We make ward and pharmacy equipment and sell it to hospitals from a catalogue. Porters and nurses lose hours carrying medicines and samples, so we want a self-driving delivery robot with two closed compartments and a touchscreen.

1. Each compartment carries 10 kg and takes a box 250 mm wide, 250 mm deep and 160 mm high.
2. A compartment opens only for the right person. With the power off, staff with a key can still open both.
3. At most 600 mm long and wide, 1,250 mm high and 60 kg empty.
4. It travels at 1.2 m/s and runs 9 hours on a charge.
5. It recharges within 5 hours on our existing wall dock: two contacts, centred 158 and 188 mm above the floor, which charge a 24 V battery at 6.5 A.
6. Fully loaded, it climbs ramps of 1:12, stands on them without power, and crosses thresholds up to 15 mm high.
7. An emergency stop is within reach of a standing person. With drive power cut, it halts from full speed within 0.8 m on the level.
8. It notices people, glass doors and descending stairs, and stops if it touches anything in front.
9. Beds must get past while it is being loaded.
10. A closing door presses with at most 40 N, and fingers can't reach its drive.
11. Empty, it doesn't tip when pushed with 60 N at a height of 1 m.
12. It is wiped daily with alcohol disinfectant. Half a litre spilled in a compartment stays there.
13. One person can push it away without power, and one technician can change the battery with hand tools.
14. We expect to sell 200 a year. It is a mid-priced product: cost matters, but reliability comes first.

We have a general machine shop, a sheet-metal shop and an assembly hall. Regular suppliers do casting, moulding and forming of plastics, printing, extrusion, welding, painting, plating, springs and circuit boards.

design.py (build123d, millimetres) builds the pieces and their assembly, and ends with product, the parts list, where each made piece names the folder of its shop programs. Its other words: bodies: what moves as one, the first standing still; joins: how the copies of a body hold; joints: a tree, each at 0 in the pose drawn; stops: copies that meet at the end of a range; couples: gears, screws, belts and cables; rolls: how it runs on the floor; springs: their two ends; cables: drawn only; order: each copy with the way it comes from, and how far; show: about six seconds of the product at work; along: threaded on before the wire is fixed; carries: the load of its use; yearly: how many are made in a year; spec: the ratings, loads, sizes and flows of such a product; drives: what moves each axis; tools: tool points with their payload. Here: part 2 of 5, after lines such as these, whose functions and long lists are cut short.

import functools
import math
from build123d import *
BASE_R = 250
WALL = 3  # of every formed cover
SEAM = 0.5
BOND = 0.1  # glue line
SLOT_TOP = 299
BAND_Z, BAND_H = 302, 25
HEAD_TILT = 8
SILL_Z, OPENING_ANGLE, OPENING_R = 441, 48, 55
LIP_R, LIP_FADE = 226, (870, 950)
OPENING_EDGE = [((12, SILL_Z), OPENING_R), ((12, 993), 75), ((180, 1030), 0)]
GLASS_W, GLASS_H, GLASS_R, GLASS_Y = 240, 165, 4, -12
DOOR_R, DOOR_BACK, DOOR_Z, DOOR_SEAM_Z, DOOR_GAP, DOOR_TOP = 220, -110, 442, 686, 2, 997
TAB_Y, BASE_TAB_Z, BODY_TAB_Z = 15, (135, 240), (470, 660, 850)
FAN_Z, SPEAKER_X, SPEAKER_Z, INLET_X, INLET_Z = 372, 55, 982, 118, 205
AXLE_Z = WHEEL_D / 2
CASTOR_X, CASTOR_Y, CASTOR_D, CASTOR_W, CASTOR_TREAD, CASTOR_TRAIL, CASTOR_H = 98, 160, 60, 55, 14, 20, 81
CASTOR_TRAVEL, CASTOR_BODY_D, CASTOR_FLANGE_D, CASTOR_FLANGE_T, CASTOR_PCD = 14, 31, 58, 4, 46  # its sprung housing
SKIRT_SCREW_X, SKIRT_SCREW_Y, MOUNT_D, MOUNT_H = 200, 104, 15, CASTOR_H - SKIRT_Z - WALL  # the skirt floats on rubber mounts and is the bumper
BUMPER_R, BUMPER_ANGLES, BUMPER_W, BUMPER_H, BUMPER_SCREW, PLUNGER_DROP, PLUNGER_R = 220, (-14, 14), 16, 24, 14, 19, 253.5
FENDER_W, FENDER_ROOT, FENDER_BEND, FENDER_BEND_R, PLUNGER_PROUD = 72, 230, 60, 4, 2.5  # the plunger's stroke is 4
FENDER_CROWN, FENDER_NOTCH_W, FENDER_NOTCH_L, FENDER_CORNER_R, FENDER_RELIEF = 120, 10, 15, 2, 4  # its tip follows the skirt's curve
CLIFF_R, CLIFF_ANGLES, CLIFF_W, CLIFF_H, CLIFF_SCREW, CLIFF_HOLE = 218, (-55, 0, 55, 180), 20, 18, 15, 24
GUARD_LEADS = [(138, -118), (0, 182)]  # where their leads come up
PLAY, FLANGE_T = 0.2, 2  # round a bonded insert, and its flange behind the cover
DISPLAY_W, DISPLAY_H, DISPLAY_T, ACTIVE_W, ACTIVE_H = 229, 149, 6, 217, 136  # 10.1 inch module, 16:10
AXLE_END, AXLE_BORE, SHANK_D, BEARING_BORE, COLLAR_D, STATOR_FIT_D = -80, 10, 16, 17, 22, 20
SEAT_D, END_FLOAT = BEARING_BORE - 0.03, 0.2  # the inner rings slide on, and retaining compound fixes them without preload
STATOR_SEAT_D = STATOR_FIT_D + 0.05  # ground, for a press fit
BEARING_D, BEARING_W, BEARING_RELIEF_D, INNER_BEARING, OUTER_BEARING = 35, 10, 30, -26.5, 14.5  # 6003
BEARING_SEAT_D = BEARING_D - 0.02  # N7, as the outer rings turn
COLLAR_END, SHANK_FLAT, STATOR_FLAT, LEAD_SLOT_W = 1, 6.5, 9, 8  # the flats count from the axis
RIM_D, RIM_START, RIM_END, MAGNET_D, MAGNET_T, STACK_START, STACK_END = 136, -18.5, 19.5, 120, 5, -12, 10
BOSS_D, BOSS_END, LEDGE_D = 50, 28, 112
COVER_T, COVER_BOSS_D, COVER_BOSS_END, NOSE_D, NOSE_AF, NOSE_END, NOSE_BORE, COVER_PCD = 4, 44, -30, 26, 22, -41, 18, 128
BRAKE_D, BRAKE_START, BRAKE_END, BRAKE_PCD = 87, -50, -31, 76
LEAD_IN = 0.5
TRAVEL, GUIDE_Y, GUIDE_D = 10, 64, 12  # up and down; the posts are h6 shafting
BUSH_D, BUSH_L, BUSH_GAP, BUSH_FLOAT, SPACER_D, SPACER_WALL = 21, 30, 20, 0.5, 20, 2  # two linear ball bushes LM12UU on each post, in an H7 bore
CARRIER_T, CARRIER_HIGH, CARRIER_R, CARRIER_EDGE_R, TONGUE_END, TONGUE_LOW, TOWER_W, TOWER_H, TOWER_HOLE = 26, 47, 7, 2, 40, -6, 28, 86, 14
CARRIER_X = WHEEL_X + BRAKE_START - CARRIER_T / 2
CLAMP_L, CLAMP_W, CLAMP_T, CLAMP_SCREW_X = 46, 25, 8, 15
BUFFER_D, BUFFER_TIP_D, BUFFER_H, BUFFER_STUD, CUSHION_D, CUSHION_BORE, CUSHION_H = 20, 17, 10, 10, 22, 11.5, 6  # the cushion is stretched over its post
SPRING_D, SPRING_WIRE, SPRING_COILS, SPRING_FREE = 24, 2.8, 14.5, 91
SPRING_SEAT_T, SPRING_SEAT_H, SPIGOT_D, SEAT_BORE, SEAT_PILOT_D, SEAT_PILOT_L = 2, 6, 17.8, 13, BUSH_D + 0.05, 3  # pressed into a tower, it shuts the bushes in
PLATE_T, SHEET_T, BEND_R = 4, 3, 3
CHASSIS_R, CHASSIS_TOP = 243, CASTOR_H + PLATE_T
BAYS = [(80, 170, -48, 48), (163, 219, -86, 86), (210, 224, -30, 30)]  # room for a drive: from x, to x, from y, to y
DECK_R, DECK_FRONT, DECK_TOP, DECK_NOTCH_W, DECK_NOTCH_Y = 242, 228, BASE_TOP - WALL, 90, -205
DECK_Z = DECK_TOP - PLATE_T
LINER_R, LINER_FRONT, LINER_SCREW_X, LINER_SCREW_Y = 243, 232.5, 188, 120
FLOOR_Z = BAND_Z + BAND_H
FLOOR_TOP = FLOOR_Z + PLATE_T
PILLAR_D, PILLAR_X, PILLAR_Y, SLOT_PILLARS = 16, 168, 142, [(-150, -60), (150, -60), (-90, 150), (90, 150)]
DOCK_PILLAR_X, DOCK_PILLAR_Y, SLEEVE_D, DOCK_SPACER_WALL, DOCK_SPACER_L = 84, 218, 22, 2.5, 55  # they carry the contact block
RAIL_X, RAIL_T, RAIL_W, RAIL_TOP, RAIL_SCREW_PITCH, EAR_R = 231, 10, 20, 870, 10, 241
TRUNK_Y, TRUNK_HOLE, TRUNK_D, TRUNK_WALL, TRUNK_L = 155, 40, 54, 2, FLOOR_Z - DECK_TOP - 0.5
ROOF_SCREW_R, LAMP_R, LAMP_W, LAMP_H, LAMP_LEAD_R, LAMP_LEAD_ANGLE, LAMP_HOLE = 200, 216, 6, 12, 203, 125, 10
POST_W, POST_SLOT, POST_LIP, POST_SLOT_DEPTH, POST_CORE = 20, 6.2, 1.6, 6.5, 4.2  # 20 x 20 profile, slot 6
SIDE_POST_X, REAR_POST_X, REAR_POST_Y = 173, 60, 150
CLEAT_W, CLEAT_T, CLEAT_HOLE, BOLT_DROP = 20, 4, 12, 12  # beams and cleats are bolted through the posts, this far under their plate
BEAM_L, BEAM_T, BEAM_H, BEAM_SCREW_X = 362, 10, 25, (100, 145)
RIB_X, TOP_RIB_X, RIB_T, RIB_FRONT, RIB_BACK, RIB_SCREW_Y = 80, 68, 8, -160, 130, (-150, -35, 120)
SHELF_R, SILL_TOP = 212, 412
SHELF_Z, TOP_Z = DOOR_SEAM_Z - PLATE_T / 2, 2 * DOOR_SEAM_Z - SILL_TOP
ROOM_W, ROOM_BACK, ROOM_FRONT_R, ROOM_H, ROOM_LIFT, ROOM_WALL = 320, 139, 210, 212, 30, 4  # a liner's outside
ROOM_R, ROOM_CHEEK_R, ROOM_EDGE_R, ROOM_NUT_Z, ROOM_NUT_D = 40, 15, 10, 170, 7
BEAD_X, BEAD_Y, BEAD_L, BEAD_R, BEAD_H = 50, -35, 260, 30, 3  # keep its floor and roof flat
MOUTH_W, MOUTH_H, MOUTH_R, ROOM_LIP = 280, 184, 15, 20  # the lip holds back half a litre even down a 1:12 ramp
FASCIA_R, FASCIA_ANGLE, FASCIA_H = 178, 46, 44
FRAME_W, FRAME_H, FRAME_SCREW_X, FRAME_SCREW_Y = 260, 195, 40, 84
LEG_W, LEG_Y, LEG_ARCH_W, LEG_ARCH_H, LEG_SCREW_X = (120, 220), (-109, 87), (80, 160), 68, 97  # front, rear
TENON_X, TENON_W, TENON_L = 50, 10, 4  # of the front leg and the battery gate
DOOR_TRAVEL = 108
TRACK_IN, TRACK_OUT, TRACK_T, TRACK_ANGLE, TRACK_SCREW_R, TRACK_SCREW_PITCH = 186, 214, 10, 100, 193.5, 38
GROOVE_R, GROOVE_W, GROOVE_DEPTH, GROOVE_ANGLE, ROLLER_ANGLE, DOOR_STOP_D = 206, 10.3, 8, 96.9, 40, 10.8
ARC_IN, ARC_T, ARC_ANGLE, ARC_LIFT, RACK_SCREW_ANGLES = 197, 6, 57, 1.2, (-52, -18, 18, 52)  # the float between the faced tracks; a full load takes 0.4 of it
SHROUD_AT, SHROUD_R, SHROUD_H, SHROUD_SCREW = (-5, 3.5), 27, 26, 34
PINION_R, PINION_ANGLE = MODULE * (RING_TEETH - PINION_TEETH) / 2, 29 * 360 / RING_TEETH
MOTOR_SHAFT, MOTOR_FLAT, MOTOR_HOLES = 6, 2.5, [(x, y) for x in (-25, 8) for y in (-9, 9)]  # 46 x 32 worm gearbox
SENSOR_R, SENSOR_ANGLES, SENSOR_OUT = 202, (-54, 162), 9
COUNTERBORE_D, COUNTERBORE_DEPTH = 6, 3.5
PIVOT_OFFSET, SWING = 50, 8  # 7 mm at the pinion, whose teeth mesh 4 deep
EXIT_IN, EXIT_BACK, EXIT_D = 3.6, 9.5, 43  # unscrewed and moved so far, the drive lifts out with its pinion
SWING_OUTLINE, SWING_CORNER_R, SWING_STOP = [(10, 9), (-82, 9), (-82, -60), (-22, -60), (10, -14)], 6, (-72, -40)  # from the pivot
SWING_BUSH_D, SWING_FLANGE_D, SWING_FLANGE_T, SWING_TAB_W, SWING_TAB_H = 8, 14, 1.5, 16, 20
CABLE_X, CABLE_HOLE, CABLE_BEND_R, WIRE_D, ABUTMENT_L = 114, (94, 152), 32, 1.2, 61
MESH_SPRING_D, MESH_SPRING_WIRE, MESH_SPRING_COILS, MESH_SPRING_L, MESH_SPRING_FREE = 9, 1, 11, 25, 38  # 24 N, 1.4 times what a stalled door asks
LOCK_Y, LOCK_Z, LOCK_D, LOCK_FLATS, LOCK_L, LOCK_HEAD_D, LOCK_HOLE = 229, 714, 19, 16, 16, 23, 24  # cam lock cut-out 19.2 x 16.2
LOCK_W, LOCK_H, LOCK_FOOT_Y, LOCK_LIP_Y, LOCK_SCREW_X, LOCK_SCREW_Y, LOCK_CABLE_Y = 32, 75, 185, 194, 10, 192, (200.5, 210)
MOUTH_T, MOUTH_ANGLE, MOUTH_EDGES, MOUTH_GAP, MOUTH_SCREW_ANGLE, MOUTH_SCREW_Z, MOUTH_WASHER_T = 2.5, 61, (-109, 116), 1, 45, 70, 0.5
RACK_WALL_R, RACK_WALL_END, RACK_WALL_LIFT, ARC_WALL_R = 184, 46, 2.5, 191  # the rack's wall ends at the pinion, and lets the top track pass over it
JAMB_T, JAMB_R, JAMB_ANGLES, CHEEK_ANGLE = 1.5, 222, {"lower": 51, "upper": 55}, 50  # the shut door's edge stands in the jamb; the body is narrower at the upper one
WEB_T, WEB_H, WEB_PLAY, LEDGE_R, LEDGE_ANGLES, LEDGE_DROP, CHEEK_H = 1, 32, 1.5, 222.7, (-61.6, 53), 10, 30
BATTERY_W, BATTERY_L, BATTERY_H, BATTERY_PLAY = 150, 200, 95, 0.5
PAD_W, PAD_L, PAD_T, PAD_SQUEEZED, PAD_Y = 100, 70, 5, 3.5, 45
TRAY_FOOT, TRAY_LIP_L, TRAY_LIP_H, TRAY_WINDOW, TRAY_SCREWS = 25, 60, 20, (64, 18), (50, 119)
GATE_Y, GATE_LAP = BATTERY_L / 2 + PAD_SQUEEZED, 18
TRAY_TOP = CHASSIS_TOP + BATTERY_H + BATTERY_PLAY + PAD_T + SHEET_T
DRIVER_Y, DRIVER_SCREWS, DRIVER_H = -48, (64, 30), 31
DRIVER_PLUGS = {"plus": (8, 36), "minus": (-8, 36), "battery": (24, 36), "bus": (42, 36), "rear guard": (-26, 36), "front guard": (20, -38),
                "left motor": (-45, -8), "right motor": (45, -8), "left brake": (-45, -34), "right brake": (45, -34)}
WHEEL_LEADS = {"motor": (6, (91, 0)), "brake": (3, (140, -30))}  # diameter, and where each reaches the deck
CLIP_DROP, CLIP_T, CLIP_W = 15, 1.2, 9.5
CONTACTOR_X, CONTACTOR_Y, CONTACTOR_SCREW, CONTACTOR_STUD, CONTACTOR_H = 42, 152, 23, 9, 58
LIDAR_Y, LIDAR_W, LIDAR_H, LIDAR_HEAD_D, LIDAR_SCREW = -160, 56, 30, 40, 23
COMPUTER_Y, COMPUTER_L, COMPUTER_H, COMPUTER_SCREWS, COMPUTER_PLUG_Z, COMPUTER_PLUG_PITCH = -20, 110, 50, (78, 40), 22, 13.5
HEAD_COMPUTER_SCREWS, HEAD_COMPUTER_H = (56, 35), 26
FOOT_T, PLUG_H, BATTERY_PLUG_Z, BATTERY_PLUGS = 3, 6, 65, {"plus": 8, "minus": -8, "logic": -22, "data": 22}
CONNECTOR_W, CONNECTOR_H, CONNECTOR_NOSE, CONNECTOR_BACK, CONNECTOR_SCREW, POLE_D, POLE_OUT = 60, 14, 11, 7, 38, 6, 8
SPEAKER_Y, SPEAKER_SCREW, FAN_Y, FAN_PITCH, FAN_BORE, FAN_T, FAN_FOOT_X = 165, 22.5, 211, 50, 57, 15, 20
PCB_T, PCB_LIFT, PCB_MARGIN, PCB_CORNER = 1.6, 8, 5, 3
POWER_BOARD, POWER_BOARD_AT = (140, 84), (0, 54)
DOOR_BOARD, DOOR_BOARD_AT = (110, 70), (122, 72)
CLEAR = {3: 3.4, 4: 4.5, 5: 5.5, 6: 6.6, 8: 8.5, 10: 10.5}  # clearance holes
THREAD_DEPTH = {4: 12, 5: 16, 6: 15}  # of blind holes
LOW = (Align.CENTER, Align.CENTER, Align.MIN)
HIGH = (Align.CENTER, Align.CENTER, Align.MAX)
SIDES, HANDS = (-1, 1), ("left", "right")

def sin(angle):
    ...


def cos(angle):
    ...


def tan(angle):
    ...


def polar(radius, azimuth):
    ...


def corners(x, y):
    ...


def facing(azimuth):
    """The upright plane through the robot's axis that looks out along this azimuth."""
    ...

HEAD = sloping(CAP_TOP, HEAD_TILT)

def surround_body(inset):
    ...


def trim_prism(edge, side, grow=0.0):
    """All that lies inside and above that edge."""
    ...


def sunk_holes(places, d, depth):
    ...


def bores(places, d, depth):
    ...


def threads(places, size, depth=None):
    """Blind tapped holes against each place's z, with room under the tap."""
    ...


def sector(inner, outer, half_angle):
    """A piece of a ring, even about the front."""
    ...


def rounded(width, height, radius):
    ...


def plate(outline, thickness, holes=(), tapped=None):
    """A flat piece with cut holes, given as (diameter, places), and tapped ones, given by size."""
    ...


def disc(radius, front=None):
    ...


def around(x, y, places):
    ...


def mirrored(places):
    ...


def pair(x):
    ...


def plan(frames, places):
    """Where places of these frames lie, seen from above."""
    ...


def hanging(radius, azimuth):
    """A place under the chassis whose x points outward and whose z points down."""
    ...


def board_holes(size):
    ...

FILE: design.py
def lead_run(kind, side):
    """The ends of a wheel lead's run under the deck."""
    _, (x, y) = WHEEL_LEADS[kind]
    a, b = DRIVER_PLUGS[f"{HANDS[side > 0]} {kind}"]
    return Vector(side * x, y), Vector(a, DRIVER_Y + b)


def clip_reach(d):
    return d / 2 + 5


def clip_places(kind, hand):
    """On the screw's axis, with the loop toward -x, halfway along that run."""
    places = []
    for side in SIDES:
        start, end = lead_run(kind, side)
        across = (end - start).normalized().cross(Vector(0, 0, hand * side))
        places.append(Plane((start + end) / 2 + across * clip_reach(WHEEL_LEADS[kind][0]) + (0, 0, DECK_Z - CLIP_DROP), x_dir=across, z_dir=(0, 0, 1)).location)
    return places


CLIPS = {"motor": clip_places("motor", 1), "brake": clip_places("brake", -1)}
CLIP_SCREWS = [tuple(place.position)[:2] for places in CLIPS.values() for place in places]
CASTORS, CASTOR_HOLES = corners(CASTOR_X, CASTOR_Y), [polar(CASTOR_PCD / 2, 45 + 90 * k) for k in range(4)]
CASTOR_SCREWS = [place for x, y in CASTORS for place in around(x, y, CASTOR_HOLES)]
BUMP_POSTS, TRAY_FEET = pair(CARRIER_X), corners(*TRAY_SCREWS)[2:]
GUIDES = [(x, side * GUIDE_Y) for x, _ in BUMP_POSTS for side in SIDES]
CLIFFS, BUMPERS = [hanging(CLIFF_R, a) for a in CLIFF_ANGLES], [hanging(BUMPER_R, a) * Rot(0, 0, 90) for a in BUMPER_ANGLES]
GUARD_SCREWS = plan(CLIFFS, pair(CLIFF_SCREW)) + plan(BUMPERS, pair(BUMPER_SCREW))
PILLARS = corners(PILLAR_X, PILLAR_Y) + [(side * DOCK_PILLAR_X, DOCK_PILLAR_Y) for side in SIDES]
RAILS = [(side * RAIL_X, TAB_Y) for side in SIDES]
RAIL_SCREWS = around(0, TAB_Y, corners(RAIL_X, RAIL_SCREW_PITCH / 2))
SIDE_POSTS, REAR_POSTS = pair(SIDE_POST_X), around(0, REAR_POST_Y, pair(REAR_POST_X))
POST_SCREWS, CLEAT_SCREWS = SIDE_POSTS + REAR_POSTS, around(0, -POST_W / 2 - CLEAT_HOLE, REAR_POSTS)
BEAM_Y = -(POST_W + BEAM_T) / 2
BEAM_SCREWS = [(side * x, BEAM_Y) for side in SIDES for x in BEAM_SCREW_X]
RIB_SCREWS, TOP_RIB_SCREWS = ([(side * x, y) for side in SIDES for y in RIB_SCREW_Y] for x in (RIB_X, TOP_RIB_X))
TRUNK = [(0, TRUNK_Y)]
STOREY_HOLES = [(TRUNK_HOLE, TRUNK), (CLEAR[4], CLEAT_SCREWS + BEAM_SCREWS + RIB_SCREWS)]
SKIRT_SCREWS, LINER_SCREWS = corners(SKIRT_SCREW_X, SKIRT_SCREW_Y), corners(LINER_SCREW_X, LINER_SCREW_Y)
LIDAR_SCREWS = around(0, LIDAR_Y, corners(LIDAR_SCREW, LIDAR_SCREW))
CONTACTOR_SCREWS = [(i * CONTACTOR_X + j * CONTACTOR_SCREW, CONTACTOR_Y) for i, j in corners(1, 1)]
LAMP_LEAD = polar(LAMP_LEAD_R, LAMP_LEAD_ANGLE)
ROOF_SCREWS = [polar(ROOF_SCREW_R, 30 + 60 * k) for k in range(6)]
FAN_FOOT_SCREWS = [(side * FAN_FOOT_X, FAN_Y - 17) for side in SIDES]
SPEAKER_SCREWS = [(i * SPEAKER_X + j * SPEAKER_SCREW, SPEAKER_Y) for i, j in corners(1, 1)]
LEG_CLEAT_SCREWS = around(0, LEG_Y[1] - SHEET_T / 2 - CLEAT_HOLE, pair(LEG_SCREW_X))
FRAME_SCREWS = corners(FRAME_SCREW_X, FRAME_SCREW_Y)
TRACK_SCREWS = [polar(TRACK_SCREW_R, (k - 2.5) * TRACK_SCREW_PITCH) for k in range(6)]
TRACK_THREADS = [polar(TRACK_SCREW_R, DOOR_TRAVEL / 2 + (k - 2.5) * TRACK_SCREW_PITCH) for k in range(6)]
MOTOR_PLACE = Location(polar(PINION_R, PINION_ANGLE), (0, 0, PINION_ANGLE - 90))
PIVOT = Pos((MOTOR_PLACE * Pos(0, PIVOT_OFFSET)).position)
SWING_MOTOR, EXIT = PIVOT.inverse() * MOTOR_PLACE, around(0, EXIT_BACK, [polar(PINION_R - EXIT_IN, PINION_ANGLE)])
MOTOR_SCREWS, SWING_SCREWS, SHROUD_HOLES = plan([SWING_MOTOR], MOTOR_HOLES), plan([PIVOT], [(0, 0), SWING_STOP]), around(*SHROUD_AT, [(0, side * SHROUD_SCREW) for side in SIDES])
DRIVE_HOLES = [(CLEAR[8], [polar(SENSOR_R, a) for a in SENSOR_ANGLES]), (LAMP_HOLE, [CABLE_HOLE]), (EXIT_D, EXIT)]
LOCK_SCREWS = around(0, LOCK_SCREW_Y, pair(LOCK_SCREW_X))

CHASSIS_THREADS = {3: GUARD_SCREWS, 4: SKIRT_SCREWS + CONTACTOR_SCREWS + TRAY_FEET}
DECK_THREADS = {3: LINER_SCREWS + CLIP_SCREWS}
FLOOR_THREADS = {3: ROOF_SCREWS + around(*DOOR_BOARD_AT, board_holes(DOOR_BOARD)), 4: around(0, COMPUTER_Y, corners(*COMPUTER_SCREWS)) + FAN_FOOT_SCREWS}
SILL_THREADS = {3: TRACK_THREADS, 4: SWING_SCREWS}
SHELF_THREADS = {3: TRACK_THREADS + mirrored(TRACK_THREADS)}
HEAD_SCREWS = SPEAKER_SCREWS + around(0, GLASS_Y, corners(*HEAD_COMPUTER_SCREWS))
TOP_THREADS = {3: mirrored(TRACK_THREADS + plan([MOTOR_PLACE], SHROUD_HOLES)), 4: HEAD_SCREWS + mirrored(SWING_SCREWS)}
ARC_THREADS = {3: [polar(GROOVE_R, a) for a in (-ROLLER_ANGLE, ROLLER_ANGLE, *RACK_SCREW_ANGLES)]}


def mortises(y, width):
    """Two slots for the tenons of an upright sheet."""
    with BuildSketch() as slots:
        with Locations(*around(0, y, pair(TENON_X))):
            SlotCenterToCenter(TENON_W, width)
    return slots.sketch


FENDERS = [Rot(0, 0, 180 + a) * Pos(0, FENDER_ROOT) for a in BUMPER_ANGLES]  # where each bend begins; y points outward
FENDER_L = (PLUNGER_R - PLUNGER_PROUD - FENDER_ROOT - (FENDER_BEND_R + PLATE_T) * sin(FENDER_BEND)) / cos(FENDER_BEND)


def fender_outline():
    """A tab beyond its bend, which ends at y = 0."""
    with BuildSketch() as outline:
        Rectangle(FENDER_W, FENDER_L, align=(Align.CENTER, Align.MIN))
        with Locations((0, FENDER_L - FENDER_CROWN)):
            Circle(FENDER_CROWN, mode=Mode.INTERSECT)
        with Locations((0, FENDER_L)):
            SlotOverall(2 * FENDER_NOTCH_L, FENDER_NOTCH_W, rotation=90, mode=Mode.SUBTRACT)
        fillet([v for v in outline.vertices() if v.Y > FENDER_L - FENDER_NOTCH_L / 2], FENDER_CORNER_R)
    return outline.sketch


def fender():
    hinge_line = Axis((0, 0, -FENDER_BEND_R), (-1, 0, 0))
    with BuildPart() as tab:
        with BuildSketch(Plane.XZ):
            Rectangle(FENDER_W, PLATE_T, align=(Align.CENTER, Align.MIN))
        revolve(axis=hinge_line, revolution_arc=FENDER_BEND)
        extrude(fender_outline().rotate(hinge_line, FENDER_BEND), PLATE_T)
    return tab.part


def chassis_plate():
    """The chassis up to the bends of its tabs."""
    with BuildSketch() as outline:
        Circle(CHASSIS_R)
        with Locations(*FENDERS):
            Rectangle(FENDER_W + 2 * FENDER_RELIEF, FENDER_L, align=(Align.CENTER, Align.MIN), mode=Mode.SUBTRACT)
            with Locations(*pair((FENDER_W + FENDER_RELIEF) / 2)):
                SlotCenterToCenter(FENDER_RELIEF, FENDER_RELIEF, rotation=90, mode=Mode.SUBTRACT)
        for start, end, front, back in BAYS:
            with Locations(*around(0, (front + back) / 2, pair((start + end) / 2))):
                Rectangle(end - start, back - front, mode=Mode.SUBTRACT)
        fillet([v for wire in outline.face().inner_wires() for v in wire.vertices()], 2)
        add(mortises(PLATE_T / 2 - GATE_Y - SHEET_T, PLATE_T), mode=Mode.SUBTRACT)
    holes = [(CASTOR_BODY_D + 1, CASTORS), (CLEAR[5], CASTOR_SCREWS), (CLEAR[6], PILLARS + GUIDES), (CLEAR[4], RAIL_SCREWS), (LAMP_HOLE, GUARD_LEADS)]
    return plate(outline.sketch, PLATE_T, holes, CHASSIS_THREADS)


def make_chassis():
    with BuildPart() as chassis:
        add(chassis_plate())
        add([place * fender() for place in FENDERS])
    return chassis.part


def make_deck():
    with BuildSketch() as outline:
        add(disc(DECK_R, DECK_FRONT))
        with Locations((0, DECK_NOTCH_Y)):  # for the camera
            RectangleRounded(DECK_NOTCH_W, DECK_R, 5, align=(Align.CENTER, Align.MAX), mode=Mode.SUBTRACT)
    holes = [(CLEAR[6], PILLARS + GUIDES + BUMP_POSTS + SLOT_PILLARS), (CLEAR[4], RAIL_SCREWS), (CLEAR[3], LIDAR_SCREWS), (LIDAR_HEAD_D + 2, [(0, LIDAR_Y)]), (TRUNK_HOLE, TRUNK)]
    return plate(outline.sketch, PLATE_T, holes, DECK_THREADS)


SLOT_HOLES = [(PILLAR_D + 0.6, SLOT_PILLARS), (TRUNK_D + 0.4, TRUNK)]


def make_slot_liner():
    with BuildSketch() as outline:
        add(disc(LINER_R, LINER_FRONT))
        with Locations(*RAILS):
            SlotCenterToCenter(RAIL_SCREW_PITCH, 9, rotation=90, mode=Mode.SUBTRACT)
    return plate(outline.sketch, WALL, [*SLOT_HOLES, (12, PILLARS + GUIDES + BUMP_POSTS), (7, LIDAR_SCREWS), (LIDAR_HEAD_D + 1, [(0, LIDAR_Y)]), (CLEAR[3], LINER_SCREWS)])


def make_slot_roof():
    return plate(disc(BASE_R), BAND_Z - SLOT_TOP, [*SLOT_HOLES, (CLEAR[3], ROOF_SCREWS)])


def make_floor_plate():
    holes = [(CLEAR[6], SLOT_PILLARS), (CLEAR[5], POST_SCREWS), (CLEAR[4], RAIL_SCREWS), (TRUNK_HOLE, TRUNK), (LAMP_HOLE, [LAMP_LEAD])]
    return plate(disc(BASE_R), PLATE_T, holes, FLOOR_THREADS)


def storey(ears=False):
    """A plate that slides down over the posts; its ears steady the side rails."""
    with BuildSketch() as outline:
        if ears:
            Circle(EAR_R)
            with Locations((0, TAB_Y)):
                Rectangle(2 * BASE_R, RAIL_W + 10, mode=Mode.INTERSECT)
            with Locations(*RAILS):
                Rectangle(RAIL_T + 0.5, RAIL_W + 0.5, mode=Mode.SUBTRACT)
        Circle(SHELF_R)
        with Locations(*POST_SCREWS):
            Rectangle(POST_W + 0.5, POST_W + 0.5, mode=Mode.SUBTRACT)
    return outline.sketch


def make_sill_plate():
    return plate(storey(ears=True), PLATE_T, STOREY_HOLES + DRIVE_HOLES, SILL_THREADS)


def make_shelf_plate():
    return plate(storey(), PLATE_T, [*STOREY_HOLES, (LAMP_HOLE, [CABLE_HOLE]), (CLEAR[4], LOCK_SCREWS)], SHELF_THREADS)


def make_top_plate():
    with BuildSketch() as outline:
        Circle(SHELF_R)
        add(mortises(LEG_Y[0], SHEET_T + 0.5), mode=Mode.SUBTRACT)
    holes = [(TRUNK_HOLE, TRUNK), (CLEAR[5], POST_SCREWS), (CLEAR[4], BEAM_SCREWS + TOP_RIB_SCREWS + LEG_CLEAT_SCREWS), *((d, mirrored(places)) for d, places in DRIVE_HOLES)]
    return plate(outline.sketch, PLATE_T, holes, TOP_THREADS)


def make_screen_frame():
    with BuildPart() as frame:
        with BuildSketch():
            RectangleRounded(FRAME_W, FRAME_H, 12)
            RectangleRounded(DISPLAY_W + 3, DISPLAY_H + 2, 1.5, mode=Mode.SUBTRACT)
        extrude(amount=SHEET_T)
        sunk_holes([(x, y, SHEET_T) for x, y in FRAME_SCREWS], 3, SHEET_T)
    return frame.part


def make_power_board():
    return plate(rounded(*POWER_BOARD, PCB_CORNER), PCB_T, [(3.2, board_holes(POWER_BOARD))])


def make_door_board():
    return plate(rounded(*DOOR_BOARD, PCB_CORNER), PCB_T, [(3.2, board_holes(DOOR_BOARD))])


def make_battery_pad():
    return plate(rounded(PAD_W, PAD_L, 5), PAD_T)


# ---------------------------------------------------------------- Bent and rolled sheet
def bent(line, width, plane=Plane.YZ, radius=BEND_R, thickness=SHEET_T):
    """A strip of sheet along the corners of its middle line."""
    with BuildPart() as strip:
        with BuildSketch(plane):
            with BuildLine():
                FilletPolyline(*line, radius=radius + thickness / 2)
            trace(line_width=thickness)
        extrude(amount=width / 2, both=True)
    return strip.part


MID = SHEET_T / 2
TRAY_H, TRAY_X, TRAY_Y = TRAY_TOP - CHASSIS_TOP, BATTERY_W / 2 + BATTERY_PLAY + MID, BATTERY_L / 2 + MID
TRAY_W = 2 * (TRAY_X - MID - BEND_R)
TRAY_LINE = [(MID - GATE_Y, TRAY_H + GATE_LAP), (MID - GATE_Y, TRAY_H - MID), (TRAY_Y, TRAY_H - MID), (TRAY_Y, MID), (TRAY_Y + TRAY_FOOT, MID)]
TRAY_LIP_LINE = [(-TRAY_X, TRAY_H - TRAY_LIP_H), (-TRAY_X, TRAY_H - MID), (TRAY_X, TRAY_H - MID), (TRAY_X, TRAY_H - TRAY_LIP_H)]
DRIVER_FEET = around(0, DRIVER_Y, corners(*DRIVER_SCREWS))
TRAY_THREADS = {3: around(*POWER_BOARD_AT, board_holes(POWER_BOARD)) + DRIVER_FEET}
GATE_HOLES = around(0, TRAY_H + GATE_LAP / 2 + 1, pair(TRAY_SCREWS[0]))
GATE, CONNECTOR = Plane.XZ.offset(GATE_Y).location, facing(180).location * Pos(0, BATTERY_PLUG_Z, TRAY_Y + MID)
TRAY_SIDE_THREADS = [GATE * Pos(hole) for hole in GATE_HOLES] + [CONNECTOR * Pos(hole) for hole in pair(CONNECTOR_SCREW)]
FAN_H = FAN_Z - FLOOR_TOP
FAN_W, FAN_LINE = FAN_PITCH + 16, [(-27, MID), (-MID, MID), (-MID, FAN_H + FAN_PITCH / 2 + 8)]
FAN_THREADS = around(0, FAN_H, corners(FAN_PITCH / 2, FAN_PITCH / 2))
SCREEN = HEAD.location * Pos(0, GLASS_Y)
TOP_PLATE_TOP = TOP_Z + PLATE_T


def make_tray():
    """The battery slides in from the front, onto the connector in the rear leg."""
    with BuildPart() as tray:
        add(bent(TRAY_LINE, TRAY_W))
        add(bent(TRAY_LIP_LINE, TRAY_LIP_L, Plane.XZ))
        with BuildSketch(facing(180)), Locations((0, BATTERY_PLUG_Z)):
            RectangleRounded(*TRAY_WINDOW, 3)
        extrude(amount=BATTERY_L, mode=Mode.SUBTRACT)
        bores([(x, y, SHEET_T) for x, y in TRAY_FEET], CLEAR[4], SHEET_T)
        bores([*((x, y, TRAY_H) for x, y in TRAY_THREADS[3]), *TRAY_SIDE_THREADS], 3, SHEET_T)
    return tray.part


def upright(width, height, tenons=True):
    """The outline of a sheet that stands on y = 0."""
    with BuildSketch() as outline:
        Rectangle(width, height, align=(Align.CENTER, Align.MIN))
        if tenons:
            with Locations(*pair(TENON_X)):
                Rectangle(TENON_W, TENON_L, align=(Align.CENTER, Align.MAX))
            chamfer(outline.vertices().group_by(Axis.Y)[0], 1)
    return outline.sketch


def make_battery_gate():
    """It stands in two slots of the chassis, and its pad presses the battery against the tray's leg."""
    return plate(upright(TRAY_W, TRAY_H + GATE_LAP), SHEET_T, [(CLEAR[3], GATE_HOLES)])


def make_fan_bracket():
    with BuildPart() as bracket:
        add(bent(FAN_LINE, FAN_W))
        bores([(x, y - FAN_Y, SHEET_T) for x, y in FAN_FOOT_SCREWS], CLEAR[4], SHEET_T)
        with BuildSketch(Plane.XZ):
            with Locations((0, FAN_H)):
                Circle(FAN_BORE / 2)
            with Locations(*FAN_THREADS):
                Circle(3 / 2)
        extrude(amount=SHEET_T, mode=Mode.SUBTRACT)
    return bracket.part


SWING_TAB = (CABLE_X - PIVOT.position.X, BEAM_Y - BEAM_T / 2 - MESH_SPRING_L - PIVOT.position.Y)  # the middle of the face that the spring presses
SWING_TAB_LINE = [(0, -MID), (SWING_TAB[1] - MID, -MID), (SWING_TAB[1] - MID, -SWING_TAB_H)]
SWING_THREAD = Location((SWING_TAB[0], SWING_TAB[1] - SHEET_T, -BOLT_DROP), (90, 0, 0))
LOCK_RISE = LOCK_Z - DOOR_SEAM_Z - PLATE_T / 2
LOCK_LINE = [(LOCK_FOOT_Y, MID), (LOCK_Y - MID, MID), (LOCK_Y - MID, LOCK_H - MID), (LOCK_LIP_Y, LOCK_H - MID)]


def swing_outline():
    """The ends of the arc slot are the swing's stops."""
    with BuildSketch() as outline:
        Polygon(*SWING_OUTLINE, align=None)
        fillet(outline.vertices(), SWING_CORNER_R)
        Circle(SWING_BUSH_D / 2 + PLAY / 2, mode=Mode.SUBTRACT)
        SlotArc(Edge.make_three_point_arc(*(Vector(SWING_STOP).rotate(Axis.Z, k * SWING / 2) for k in range(3))), SWING_BUSH_D + PLAY, mode=Mode.SUBTRACT)
        with Locations(SWING_MOTOR):
            Circle(11 / 2, mode=Mode.SUBTRACT)
    return outline.sketch


def make_swing_plate():
    """It turns about the origin, and slides on its storey's plate at z = 0."""
    with BuildPart() as swing:
        with BuildSketch():
            add(swing_outline())
        extrude(amount=-SHEET_T)
        with Locations((SWING_TAB[0], 0)):
            add(bent([(SWING_OUTLINE[0][1] - 1, -MID), *SWING_TAB_LINE[1:]], SWING_TAB_W))
        sunk_holes(MOTOR_SCREWS, 3, SHEET_T)
        bores([SWING_THREAD], 5, SHEET_T)
    return swing.part


def double_d(grow=0):
    """The section of the lock's barrel."""
    with BuildSketch() as section:
        Circle((LOCK_D + grow) / 2)
        Rectangle(2 * LOCK_D, LOCK_FLATS + grow, mode=Mode.INTERSECT)
    return section.sketch


def make_lock_bracket():
    """It stays on the shelf with the lock and its cables when the rear shell comes off."""
    with BuildPart() as bracket:
        add(bent(LOCK_LINE, LOCK_W))
        with BuildSketch(facing(180).offset(LOCK_Y)), Locations((0, LOCK_RISE)):
            add(double_d(PLAY))
        extrude(amount=-SHEET_T, mode=Mode.SUBTRACT)
        bores([(x, y, SHEET_T) for x, y in LOCK_SCREWS], 4, SHEET_T)
        bores([(0, y, LOCK_H) for y in LOCK_CABLE_Y], 5, SHEET_T)
    return bracket.part


def leg_line(k):
    """An upright on the top plate, and a flange under the screen frame."""
    y = LEG_Y[k]
    tip = (SCREEN * Pos(0, SIDES[k] * (DISPLAY_H / 2 + 1), -WALL - SHEET_T - MID)).position
    top = tip.Z - TOP_PLATE_TOP
    return [(y, -TENON_L), (y, top + (y - tip.Y) * tan(HEAD_TILT)), (tip.Y, top)]


def leg_threads(k):
    return [Pos(0, 0, -TOP_PLATE_TOP) * SCREEN * Pos(a, b, -WALL - SHEET_T) for a, b in FRAME_SCREWS if b * SIDES[k] > 0]


def leg_outline(k, height):
    """It straddles the cables. The front leg has tenons; the rear one is screwed from behind, under the cap's rim."""
    with BuildSketch() as outline:
        add(upright(LEG_W[k], height, tenons=not k))
        RectangleRounded(LEG_ARCH_W[k], 2 * LEG_ARCH_H, 8, mode=Mode.SUBTRACT)
        if k:
            with Locations(*around(0, BOLT_DROP, pair(LEG_SCREW_X))):
                Circle(CLEAR[5] / 2, mode=Mode.SUBTRACT)
    return outline.sketch


def screen_leg(k):
    with BuildPart() as leg:
        add(bent(leg_line(k), LEG_W[k] + 2))
        with BuildSketch(Plane.XZ):
            add(leg_outline(k, BASE_R))
        extrude(amount=BASE_R, both=True, mode=Mode.INTERSECT)
        bores(leg_threads(k), 3, SHEET_T)
    return leg.part


def make_front_leg():
    return screen_leg(0)


def make_rear_leg():
    return screen_leg(1)


BAND_ANGLE = 179.9  # the joint lies at the rear


def make_light_band():
    return plate(sector(BASE_R - WALL, BASE_R, BAND_ANGLE), BAND_H)


def make_fascia():
    return plate(sector(FASCIA_R, FASCIA_R + WALL, FASCIA_ANGLE), FASCIA_H)


# ---------------------------------------------------------------- Liners
def bead(radius):
    with BuildPart() as rod:
        with BuildSketch():
            SlotCenterToCenter(BEAD_L, 2 * radius, rotation=90)
            split(bisect_by=Plane.YZ)
        revolve(axis=Axis.Y)
    return rod.part

def room_body(inset):
    """The solid under a liner's skin: round at the door, with every edge rounded for wiping."""
    with BuildPart() as body:
        with BuildSketch(Plane.XY.offset(inset)) as outline:
            with Locations((0, ROOM_BACK - inset)):
                RectangleRounded(ROOM_W - 2 * inset, 2 * BASE_R, ROOM_R - inset, align=(Align.CENTER, Align.MAX))
            with BuildSketch(mode=Mode.INTERSECT):
                Circle(ROOM_FRONT_R - inset)
                Rectangle(2 * BASE_R, BASE_R, align=(Align.CENTER, Align.MIN))
            fillet([v for v in outline.vertices() if v.Y < 0 and abs(v.X) > MOUTH_W / 2], ROOM_CHEEK_R - inset)
        extrude(amount=ROOM_H - 2 * inset)
        fillet(body.edges().filter_by(Plane.XY), ROOM_EDGE_R - inset)
        with Locations(*((x, BEAD_Y, ROOM_H / 2 + z) for x, z in corners(BEAD_X, ROOM_H / 2 + BEAD_R - BEAD_H))):
            add(bead(BEAD_R + inset), mode=Mode.SUBTRACT)
    return body.part


def room_mouth():
    """Its lip stands above the lower edge of the mouth frame, whose opening is even about the middle."""
    low, high = ROOM_WALL + ROOM_LIP, (ROOM_H + MOUTH_H) / 2
    with BuildSketch() as mouth:
        with Locations((0, (low + high) / 2)):
            RectangleRounded(MOUTH_W, high - low, MOUTH_R)
    return mouth.sketch


ROOM_NUTS = [facing(180).location * Pos(x, ROOM_NUT_Z, ROOM_BACK) for x, _ in REAR_POSTS]
MOUTH_Z = SILL_TOP + ROOM_LIFT + ROOM_H / 2


def mouth_screws(radius, middle=0):
    return [facing(a).location * Pos(0, middle + z, radius) for a, z in corners(MOUTH_SCREW_ANGLE, MOUTH_SCREW_Z)]


def make_liner():
    """A compartment in one piece, shut all round but for its mouth."""
    with BuildPart() as liner:
        add(room_body(0))
        add(room_body(ROOM_WALL), mode=Mode.SUBTRACT)
        with BuildSketch(facing(0)):
            add(room_mouth())
        extrude(amount=BASE_R, mode=Mode.SUBTRACT)
        bores(ROOM_NUTS, ROOM_NUT_D, ROOM_WALL)
        bores(mouth_screws(ROOM_FRONT_R, ROOM_H / 2), CLEAR[3], 2 * ROOM_WALL)
    return liner.part


def curved(start, end, *walls):
    """Walls (inner radius, outer radius, low, high) that run from one azimuth to another."""
    with BuildPart() as part:
        with BuildSketch(facing(start - 90)):
            for inner, outer, low, high in walls:
                with Locations((inner, low)):
                    Rectangle(outer - inner, high - low, align=Align.MIN)
        revolve(axis=Axis.Z, revolution_arc=end - start)
    return part.part


MOUTH_FRAME_R, MOUTH_OPEN, TRACK_END = ROOM_FRONT_R + MOUTH_T, math.degrees(math.asin(MOUTH_W / 2 / ROOM_FRONT_R)), DOOR_TRAVEL / 2 - TRACK_ANGLE - 0.3
MOUTH_LOW, MOUTH_HIGH = SILL_TOP + MOUTH_GAP - MOUTH_Z, SHELF_Z - MOUTH_GAP - MOUTH_Z


def make_mouth_frame():
    """Bedded on a liner's front in silicone, with its middle at z = 0; the upper one is turned over, like the door's gear."""
    with BuildPart() as frame:
        add(curved(-MOUTH_ANGLE, MOUTH_ANGLE, (ROOM_FRONT_R, MOUTH_FRAME_R, *MOUTH_EDGES)))
        add(curved(-MOUTH_OPEN, MOUTH_OPEN, (ROOM_FRONT_R - 1, MOUTH_FRAME_R + 1, -MOUTH_H / 2, MOUTH_H / 2)), mode=Mode.SUBTRACT)
        fillet(frame.edges().filter_by(GeomType.LINE).filter_by(Plane.XY).filter_by_position(Axis.Z, -MOUTH_H / 2 - 1, MOUTH_H / 2 + 1), MOUTH_R)
        sunk_holes(mouth_screws(MOUTH_FRAME_R), 3, 2 * MOUTH_T)
    return frame.part


def make_mouth_ledge():
    return plate(sector(RACK_WALL_R, ROOM_FRONT_R - BOND, MOUTH_ANGLE), MOUTH_T)


MOUTH_WALLS = {"rack": (RACK_WALL_R, RACK_WALL_END, (MOUTH_LOW + RACK_WALL_LIFT, MOUTH_EDGES[0]), (MOUTH_LOW, MOUTH_LOW + TRACK_T)),
               "arc": (ARC_WALL_R, MOUTH_ANGLE, (MOUTH_EDGES[1], MOUTH_HIGH), (MOUTH_HIGH - TRACK_T, MOUTH_HIGH))}  # radius, end, heights, heights of the notch for the track


def mouth_wall(radius, end, heights, notch):
    with BuildPart() as wall:
        add(curved(-MOUTH_ANGLE, end, (radius, radius + MOUTH_T, *heights)))
        add(curved(TRACK_END, end + 1, (radius - 1, radius + MOUTH_T + 1, *notch)), mode=Mode.SUBTRACT)
    return wall.part


def make_rack_wall():
    return mouth_wall(*MOUTH_WALLS["rack"])


def make_arc_wall():
    return mouth_wall(*MOUTH_WALLS["arc"])


JAMB_LOW = DOOR_Z - SEAM - MOUTH_Z


def jamb_line(door):
    return [(-JAMB_T / 2, -RACK_WALL_R), (-JAMB_T / 2, -JAMB_R - JAMB_T / 2), polar(JAMB_R + JAMB_T / 2, MOUTH_ANGLE - JAMB_ANGLES[door])]


def jamb(door):
    """It closes the frame's end at azimuth 0, and reaches round the shut door's edge toward the surround's lip."""
    with BuildPart() as strip:
        add(bent(jamb_line(door), MOUTH_HIGH - JAMB_LOW, Plane.XY.offset((JAMB_LOW + MOUTH_HIGH) / 2), JAMB_T, JAMB_T))
        with Locations((0, -RACK_WALL_R, MOUTH_LOW)):
            Box(JAMB_T, MOUTH_FRAME_R - RACK_WALL_R, MOUTH_HIGH - MOUTH_LOW, align=(Align.MAX, Align.MAX, Align.MIN))
    return strip.part


def make_lower_jamb():
    return jamb("lower")


def make_upper_jamb():
    return jamb("upper")


def make_door_sill():
    """Bonded behind the surround's lip and level with it; its cheeks follow the opening's corners, and its ledge reaches under the door."""
    low = SILL_Z - LEDGE_DROP
    with BuildPart() as sill:
        add(curved(-CHEEK_ANGLE, CHEEK_ANGLE, (DOOR_R + MOUTH_GAP, LIP_R, low, SILL_Z + CHEEK_H)))
        add(surround_body(WALL + BOND), mode=Mode.INTERSECT)
        for side in SIDES:
            add(trim_prism(OPENING_EDGE, side, SEAM), mode=Mode.SUBTRACT)
        add(curved(*LEDGE_ANGLES, (WEB_R + WEB_T + WEB_PLAY, LEDGE_R, low, SILL_Z)))
    return sill.part


# ---------------------------------------------------------------- Bars and posts
def both_ends(length, places=((0, 0),)):
    return [place for x, y in places for place in (Location((x, y, length)), Location((x, y, 0), (180, 0, 0)))]


PILLAR_L, SLOT_PILLAR_L, POST_L, RAIL_L = DECK_Z - CHASSIS_TOP, FLOOR_Z - DECK_TOP, TOP_Z - FLOOR_TOP, RAIL_TOP - FLOOR_TOP
TOWER_Z, BUMP_POST_L = CHASSIS_TOP + CUSHION_H + TRAVEL, DECK_Z - BUFFER_H - TRAVEL - CARRIER_HIGH - AXLE_Z
TOWER_TOP, TOWER_BORE_L = TOWER_Z + TOWER_H, 2 * BUSH_L + BUSH_GAP + BUSH_FLOAT + SEAT_PILOT_L
SPRING_Z = TOWER_TOP + SPRING_SEAT_T
SPRING_L = DECK_Z - SEAT_PILOT_L - SPRING_SEAT_T - SPRING_Z
STOREYS, ROOM_Z = (SILL_TOP - PLATE_T, SHELF_Z, TOP_Z), (SILL_TOP + ROOM_LIFT, SHELF_Z + PLATE_T + ROOM_LIFT)
POST_HOLES = [facing(180).location * Pos(0, z - FLOOR_TOP, POST_W / 2) for z in (*(z - BOLT_DROP for z in STOREYS), *(z + ROOM_NUT_Z for z in ROOM_Z))]
RAIL_ENDS = [(0, side * RAIL_SCREW_PITCH / 2) for side in SIDES]


def spacer(length, d=PILLAR_D):
    with BuildPart() as rod:
        Cylinder(d / 2, length, align=LOW)
        chamfer(rod.edges().filter_by(GeomType.CIRCLE), LEAD_IN)
        threads(both_ends(length), 6)
    return rod.part


def make_pillar():
    return spacer(PILLAR_L)


def make_slot_pillar():
    return spacer(SLOT_PILLAR_L)


def make_bump_post():
    return spacer(BUMP_POST_L)


def make_guide_post():
    return spacer(PILLAR_L, GUIDE_D)


def side_bar(length, ends, heights):
    with BuildPart() as bar:
        Box(RAIL_T, RAIL_W, length, align=LOW)
        threads(ends, 4)
        bores([Location((RAIL_T / 2, 0, z), (0, 90, 0)) for z in heights], 3, RAIL_T)
    return bar.part


def make_side_stay():
    return side_bar(PILLAR_L, both_ends(PILLAR_L, RAIL_ENDS), [z - CHASSIS_TOP for z in BASE_TAB_Z])


def make_side_rail():
    return side_bar(RAIL_L, both_ends(RAIL_L, RAIL_ENDS)[1::2], [z - FLOOR_TOP for z in BODY_TAB_Z])


def post_section():
    """The profile's corners, slot after slot."""
    face = POST_W / 2
    half = [(face, POST_SLOT / 2), (face - POST_LIP, POST_SLOT / 2), (face - POST_LIP, 5.5), (6.6, 5.5), (face - POST_SLOT_DEPTH, 2.4)]
    side = [*((x, -y) for x, y in half), *half[::-1], (face, face)]
    return [(x * cos(a) - y * sin(a), x * sin(a) + y * cos(a)) for a in (0, 90, 180, 270) for x, y in side]


def make_post():
    with BuildPart() as post:
        with BuildSketch():
            Polygon(*post_section(), align=None)
            Circle(POST_CORE / 2, mode=Mode.SUBTRACT)
        extrude(amount=POST_L)
        bores(both_ends(POST_L), 5, THREAD_DEPTH[5])
        bores(POST_HOLES, CLEAR[5], POST_W)
    return post.part


*BEAM_BOLTS, CABLE_SEAT = (facing(180).location * Pos(x, -BOLT_DROP, BEAM_T / 2) for x in (-SIDE_POST_X, SIDE_POST_X, -CABLE_X))
BEAM_THREADS, RIB_THREADS = [Pos(x, 0) for x, _ in BEAM_SCREWS], [Location((0, y, 0), (180, 0, 0)) for y in RIB_SCREW_Y]


def make_beam():
    """It lies across the side posts' fronts, under a plate; the lowest also takes the spring and the cable of the lower door's release."""
    with BuildPart() as beam:
        Box(BEAM_L, BEAM_T, BEAM_H, align=HIGH)
        bores([*BEAM_BOLTS, CABLE_SEAT], 5, BEAM_T)
        threads(BEAM_THREADS, 4)
    return beam.part


def make_abutment():
    """It takes the spring and the cable of the upper door's release, and shares two screws with the top beam."""
    with BuildPart() as abutment:
        with Locations((sum(BEAM_SCREW_X) / 2, 0)):
            Box(ABUTMENT_L, BEAM_T, SWING_TAB_H, align=HIGH)
        bores([CABLE_SEAT], 5, BEAM_T)
        bores([(x, 0) for x in BEAM_SCREW_X], CLEAR[4], SWING_TAB_H)
    return abutment.part


def make_rib():
    """It takes a liner's load, or that of a hand on the screen, off the plate's overhang and back to the beam."""
    with BuildPart() as rib:
        with Locations((0, (RIB_FRONT + RIB_BACK) / 2)):
            Box(RIB_T, RIB_BACK - RIB_FRONT, ROOM_LIFT, align=LOW)
        threads(RIB_THREADS, 4)
    return rib.part


def make_cleat():
    """An angle whose heel lies on the y axis, one leg along +x and one along -z."""
    with BuildPart() as cleat:
        for size in ((CLEAT_W, CLEAT_W, CLEAT_T), (CLEAT_T, CLEAT_W, CLEAT_W)):
            Box(*size, align=(Align.MIN, Align.CENTER, Align.MAX))
        bores([(CLEAT_HOLE, 0, 0)], 4, CLEAT_T)
        bores([CLEAT_BOLT], 5, CLEAT_T)
    return cleat.part


CLEAT_BOLT = Location((CLEAT_T, 0, -BOLT_DROP), (0, 90, 0))


def ring(outer, inner, length):
    with BuildPart() as tube:
        with BuildSketch():
            Circle(outer / 2)
            Circle(inner / 2, mode=Mode.SUBTRACT)
        extrude(amount=length)
    return tube.part


def make_trunk_tube():
    return ring(TRUNK_D, TRUNK_D - 2 * TRUNK_WALL, TRUNK_L)


def make_bush_spacer():
    return ring(SPACER_D, SPACER_D - 2 * SPACER_WALL, BUSH_GAP)


def make_dock_spacer():
    return ring(SLEEVE_D, SLEEVE_D - 2 * DOCK_SPACER_WALL, DOCK_SPACER_L)


def make_spring():
    return ring(SPRING_D, SPRING_D - 2 * SPRING_WIRE, SPRING_L)


# ---------------------------------------------------------------- Hub drive: z runs outward along the axle, y is up
def turned(*profile):
    """A piece of revolution through corners (diameter, z) or (diameter, z, chamfer)."""
    with BuildPart() as piece:
        with BuildSketch(Plane.XZ):
            Polygon(*((d / 2, z) for d, z in broken(profile)), align=None)
        revolve(axis=Axis.Z)
    return piece.part


def broken(profile):
    """The corners with their chamfers worked in."""
    points = []
    for k, (d, z, *edge) in enumerate(profile):
        for other in (profile[k - 1], profile[(k + 1) % len(profile)]) if edge else ():
            share = edge[0] / math.hypot((other[0] - d) / 2, other[1] - z)
            points.append((d + (other[0] - d) * share, z + (other[1] - z) * share))
        points += [] if edge else [(d, z)]
    return points


AXLE_TIP, COLLAR_START, COVER_FACE = OUTER_BEARING + BEARING_W, INNER_BEARING + BEARING_W, RIM_START - COVER_T
SHOULDER_END = OUTER_BEARING - END_FLOAT
AXLE_PROFILE = [(AXLE_BORE, 0), (AXLE_BORE, AXLE_END, LEAD_IN), (SHANK_D, AXLE_END, LEAD_IN), (SHANK_D, INNER_BEARING - 1.5), (SEAT_D, INNER_BEARING - 0.5), (SEAT_D, COLLAR_START),
                (COLLAR_D, COLLAR_START), (COLLAR_D, COLLAR_END), (STATOR_SEAT_D, COLLAR_END), (STATOR_SEAT_D, SHOULDER_END, LEAD_IN), (SEAT_D, SHOULDER_END),
                (SEAT_D, AXLE_TIP, LEAD_IN), (0, AXLE_TIP), (0, 0)]
SHELL_PROFILE = [(0, AXLE_TIP + 1), (BEARING_RELIEF_D, AXLE_TIP + 1), (BEARING_RELIEF_D, AXLE_TIP), (BEARING_SEAT_D, AXLE_TIP), (BEARING_SEAT_D, OUTER_BEARING, LEAD_IN),
                 (LEDGE_D, OUTER_BEARING), (LEDGE_D, STACK_END), (MAGNET_D, STACK_END), (MAGNET_D, RIM_START, LEAD_IN), (RIM_D, RIM_START, LEAD_IN),
                 (RIM_D, RIM_END, 1), (BOSS_D, RIM_END), (BOSS_D, BOSS_END, 1), (0, BOSS_END)]
COVER_PROFILE = [(NOSE_BORE, NOSE_END), (NOSE_BORE, INNER_BEARING - 1), (BEARING_RELIEF_D, INNER_BEARING - 1), (BEARING_RELIEF_D, INNER_BEARING), (BEARING_SEAT_D, INNER_BEARING),
                 (BEARING_SEAT_D, COLLAR_START, LEAD_IN), (MAGNET_D - 0.05, COLLAR_START, LEAD_IN), (MAGNET_D - 0.05, RIM_START), (RIM_D - 0.5, RIM_START),
                 (RIM_D - 0.5, COVER_FACE, LEAD_IN), (COVER_BOSS_D, COVER_FACE), (COVER_BOSS_D, COVER_BOSS_END, LEAD_IN), (NOSE_D, COVER_BOSS_END), (NOSE_D, NOSE_END, LEAD_IN)]
COVER_SCREWS = [polar(COVER_PCD / 2, 60 * k) for k in range(6)]
BRAKE_SCREWS = [polar(BRAKE_PCD / 2, a) for a in (120, 180, 240)]
CARRIER_START = BRAKE_START - CARRIER_T
CARRIER_MIDDLE = BRAKE_START - CARRIER_T / 2
LEAD_SLOT = (COLLAR_START + 0.5, COLLAR_END - 1)


def make_axle():
    with BuildPart() as axle:
        add(turned(*AXLE_PROFILE))
        for flat, start, end in ((SHANK_FLAT, AXLE_END, BRAKE_START), (STATOR_FLAT, COLLAR_END, OUTER_BEARING)):
            with Locations((0, -flat, start)):
                Box(COLLAR_D, COLLAR_D, end - start, align=(Align.CENTER, Align.MAX, Align.MIN), mode=Mode.SUBTRACT)
        with BuildSketch(Plane.XZ), Locations((0, sum(LEAD_SLOT) / 2)):  # the motor's lead comes out here
            SlotOverall(LEAD_SLOT[1] - LEAD_SLOT[0], LEAD_SLOT_W, rotation=90)
        extrude(amount=COLLAR_D, mode=Mode.SUBTRACT)
    return axle.part


def make_hub_shell():
    with BuildPart() as shell:
        add(turned(*SHELL_PROFILE))
        threads([Location((x, y, RIM_START), (180, 0, 0)) for x, y in COVER_SCREWS], 4)
    return shell.part


def make_hub_cover():
    with BuildPart() as cover:
        add(turned(*COVER_PROFILE))
        bores([(x, y, RIM_START) for x, y in COVER_SCREWS], CLEAR[4], COVER_T)
        with Locations((0, 0, NOSE_END)), GridLocations(0, NOSE_AF + NOSE_D, 1, 2):  # two flats drive the brake's disc
            Box(NOSE_D, NOSE_D, COVER_BOSS_END - NOSE_END, align=LOW, mode=Mode.SUBTRACT)
    return cover.part


CLAMP_THREADS = [Location((side * CLAMP_SCREW_X, TONGUE_LOW, CARRIER_MIDDLE), (90, 0, 0)) for side in SIDES]
TOWER_LOW, TOWER_HIGH, TOWER_IN, TOWER_OUT = TOWER_Z - AXLE_Z, TOWER_TOP - AXLE_Z, GUIDE_Y - TOWER_W / 2, GUIDE_Y + TOWER_W / 2
TOWERS = [Location((side * GUIDE_Y, TOWER_HIGH, CARRIER_MIDDLE), (-90, 0, 0)) for side in SIDES]
SEAT_PROFILE = [(SEAT_BORE, -SEAT_PILOT_L), (SEAT_PILOT_D, -SEAT_PILOT_L, LEAD_IN), (SEAT_PILOT_D, 0), (CARRIER_T, 0), (CARRIER_T, SPRING_SEAT_T),
                (SPIGOT_D, SPRING_SEAT_T), (SPIGOT_D, SPRING_SEAT_H, LEAD_IN), (SEAT_BORE, SPRING_SEAT_H)]


def carrier_outline():
    """The tongue on the axle, between two towers for the bushes."""
    half = [(TONGUE_END, TONGUE_LOW), (TONGUE_END, TOWER_LOW), (TOWER_OUT, TOWER_LOW), (TOWER_OUT, TOWER_HIGH), (TOWER_IN, TOWER_HIGH), (TOWER_IN, CARRIER_HIGH)]
    with BuildSketch() as outline:
        Polygon(*half, *mirrored(half[::-1]), align=None)
        fillet([v for v in outline.vertices() if abs(v.X) > TOWER_IN + 1 or v.Y < 0 or v.Y > CARRIER_HIGH + 1], CARRIER_EDGE_R)
        fillet([v for v in outline.vertices() if abs(v.X) < TOWER_IN + 1 and 0 < v.Y < CARRIER_HIGH + 1], CARRIER_R)
        with Locations((0, -SHANK_D / 2)):
            SlotCenterToCenter(SHANK_D, SHANK_D + 0.04, rotation=90, mode=Mode.SUBTRACT)
    return outline.sketch


def make_carrier():
    with BuildPart() as carrier:
        with BuildSketch(Plane.XY.offset(CARRIER_START)):
            add(carrier_outline())
            with Locations(*BRAKE_SCREWS):
                Circle(CLEAR[4] / 2, mode=Mode.SUBTRACT)
        extrude(amount=CARRIER_T)
        with Locations(*TOWERS):
            CounterSinkHole(BUSH_D / 2, BUSH_D / 2 + LEAD_IN, TOWER_BORE_L, 90)
        bores(TOWERS, TOWER_HOLE, TOWER_H)
        threads(CLAMP_THREADS, 5)
    return carrier.part


def make_spring_seat():
    return turned(*SEAT_PROFILE)


def make_axle_clamp():
    with BuildPart() as clamp:
        Box(CLAMP_L, CLAMP_W, CLAMP_T, align=LOW)
        with GridLocations(2 * CLAMP_SCREW_X, 0, 2, 1):
            Hole(CLEAR[5] / 2)
    return clamp.part


# ---------------------------------------------------------------- Door drive
def groove_outline():
    with BuildSketch() as groove:
        SlotArc(Edge.make_three_point_arc(*(polar(GROOVE_R, k * GROOVE_ANGLE) for k in (-1, 0, 1))), GROOVE_W)
    return groove.sketch


def counterbores(places, top):
    with Locations(*((x, y, top) for x, y in places)):
        CounterBoreHole(CLEAR[3] / 2, COUNTERBORE_D / 2, COUNTERBORE_DEPTH)


def make_track():
    with BuildPart() as track:
        add(plate(sector(TRACK_IN, TRACK_OUT, TRACK_ANGLE), TRACK_T))
        with BuildSketch(Plane.XY.offset(TRACK_T)):
            add(groove_outline())
        extrude(amount=-GROOVE_DEPTH, mode=Mode.SUBTRACT)
        counterbores(TRACK_SCREWS, TRACK_T)
    return track.part


def make_door_arc():
    return plate(sector(ARC_IN, DOOR_R - WALL - BOND, ARC_ANGLE), ARC_T, tapped=ARC_THREADS)


WEB_R = DOOR_R - WALL - BOND - WEB_T


def make_sill_arc():
    """The lowest arc, narrower by the web."""
    return plate(sector(ARC_IN, WEB_R - BOND, ARC_ANGLE), ARC_T, tapped=ARC_THREADS)


def make_door_web():
    return plate(sector(WEB_R, WEB_R + WEB_T, ARC_ANGLE), WEB_H)
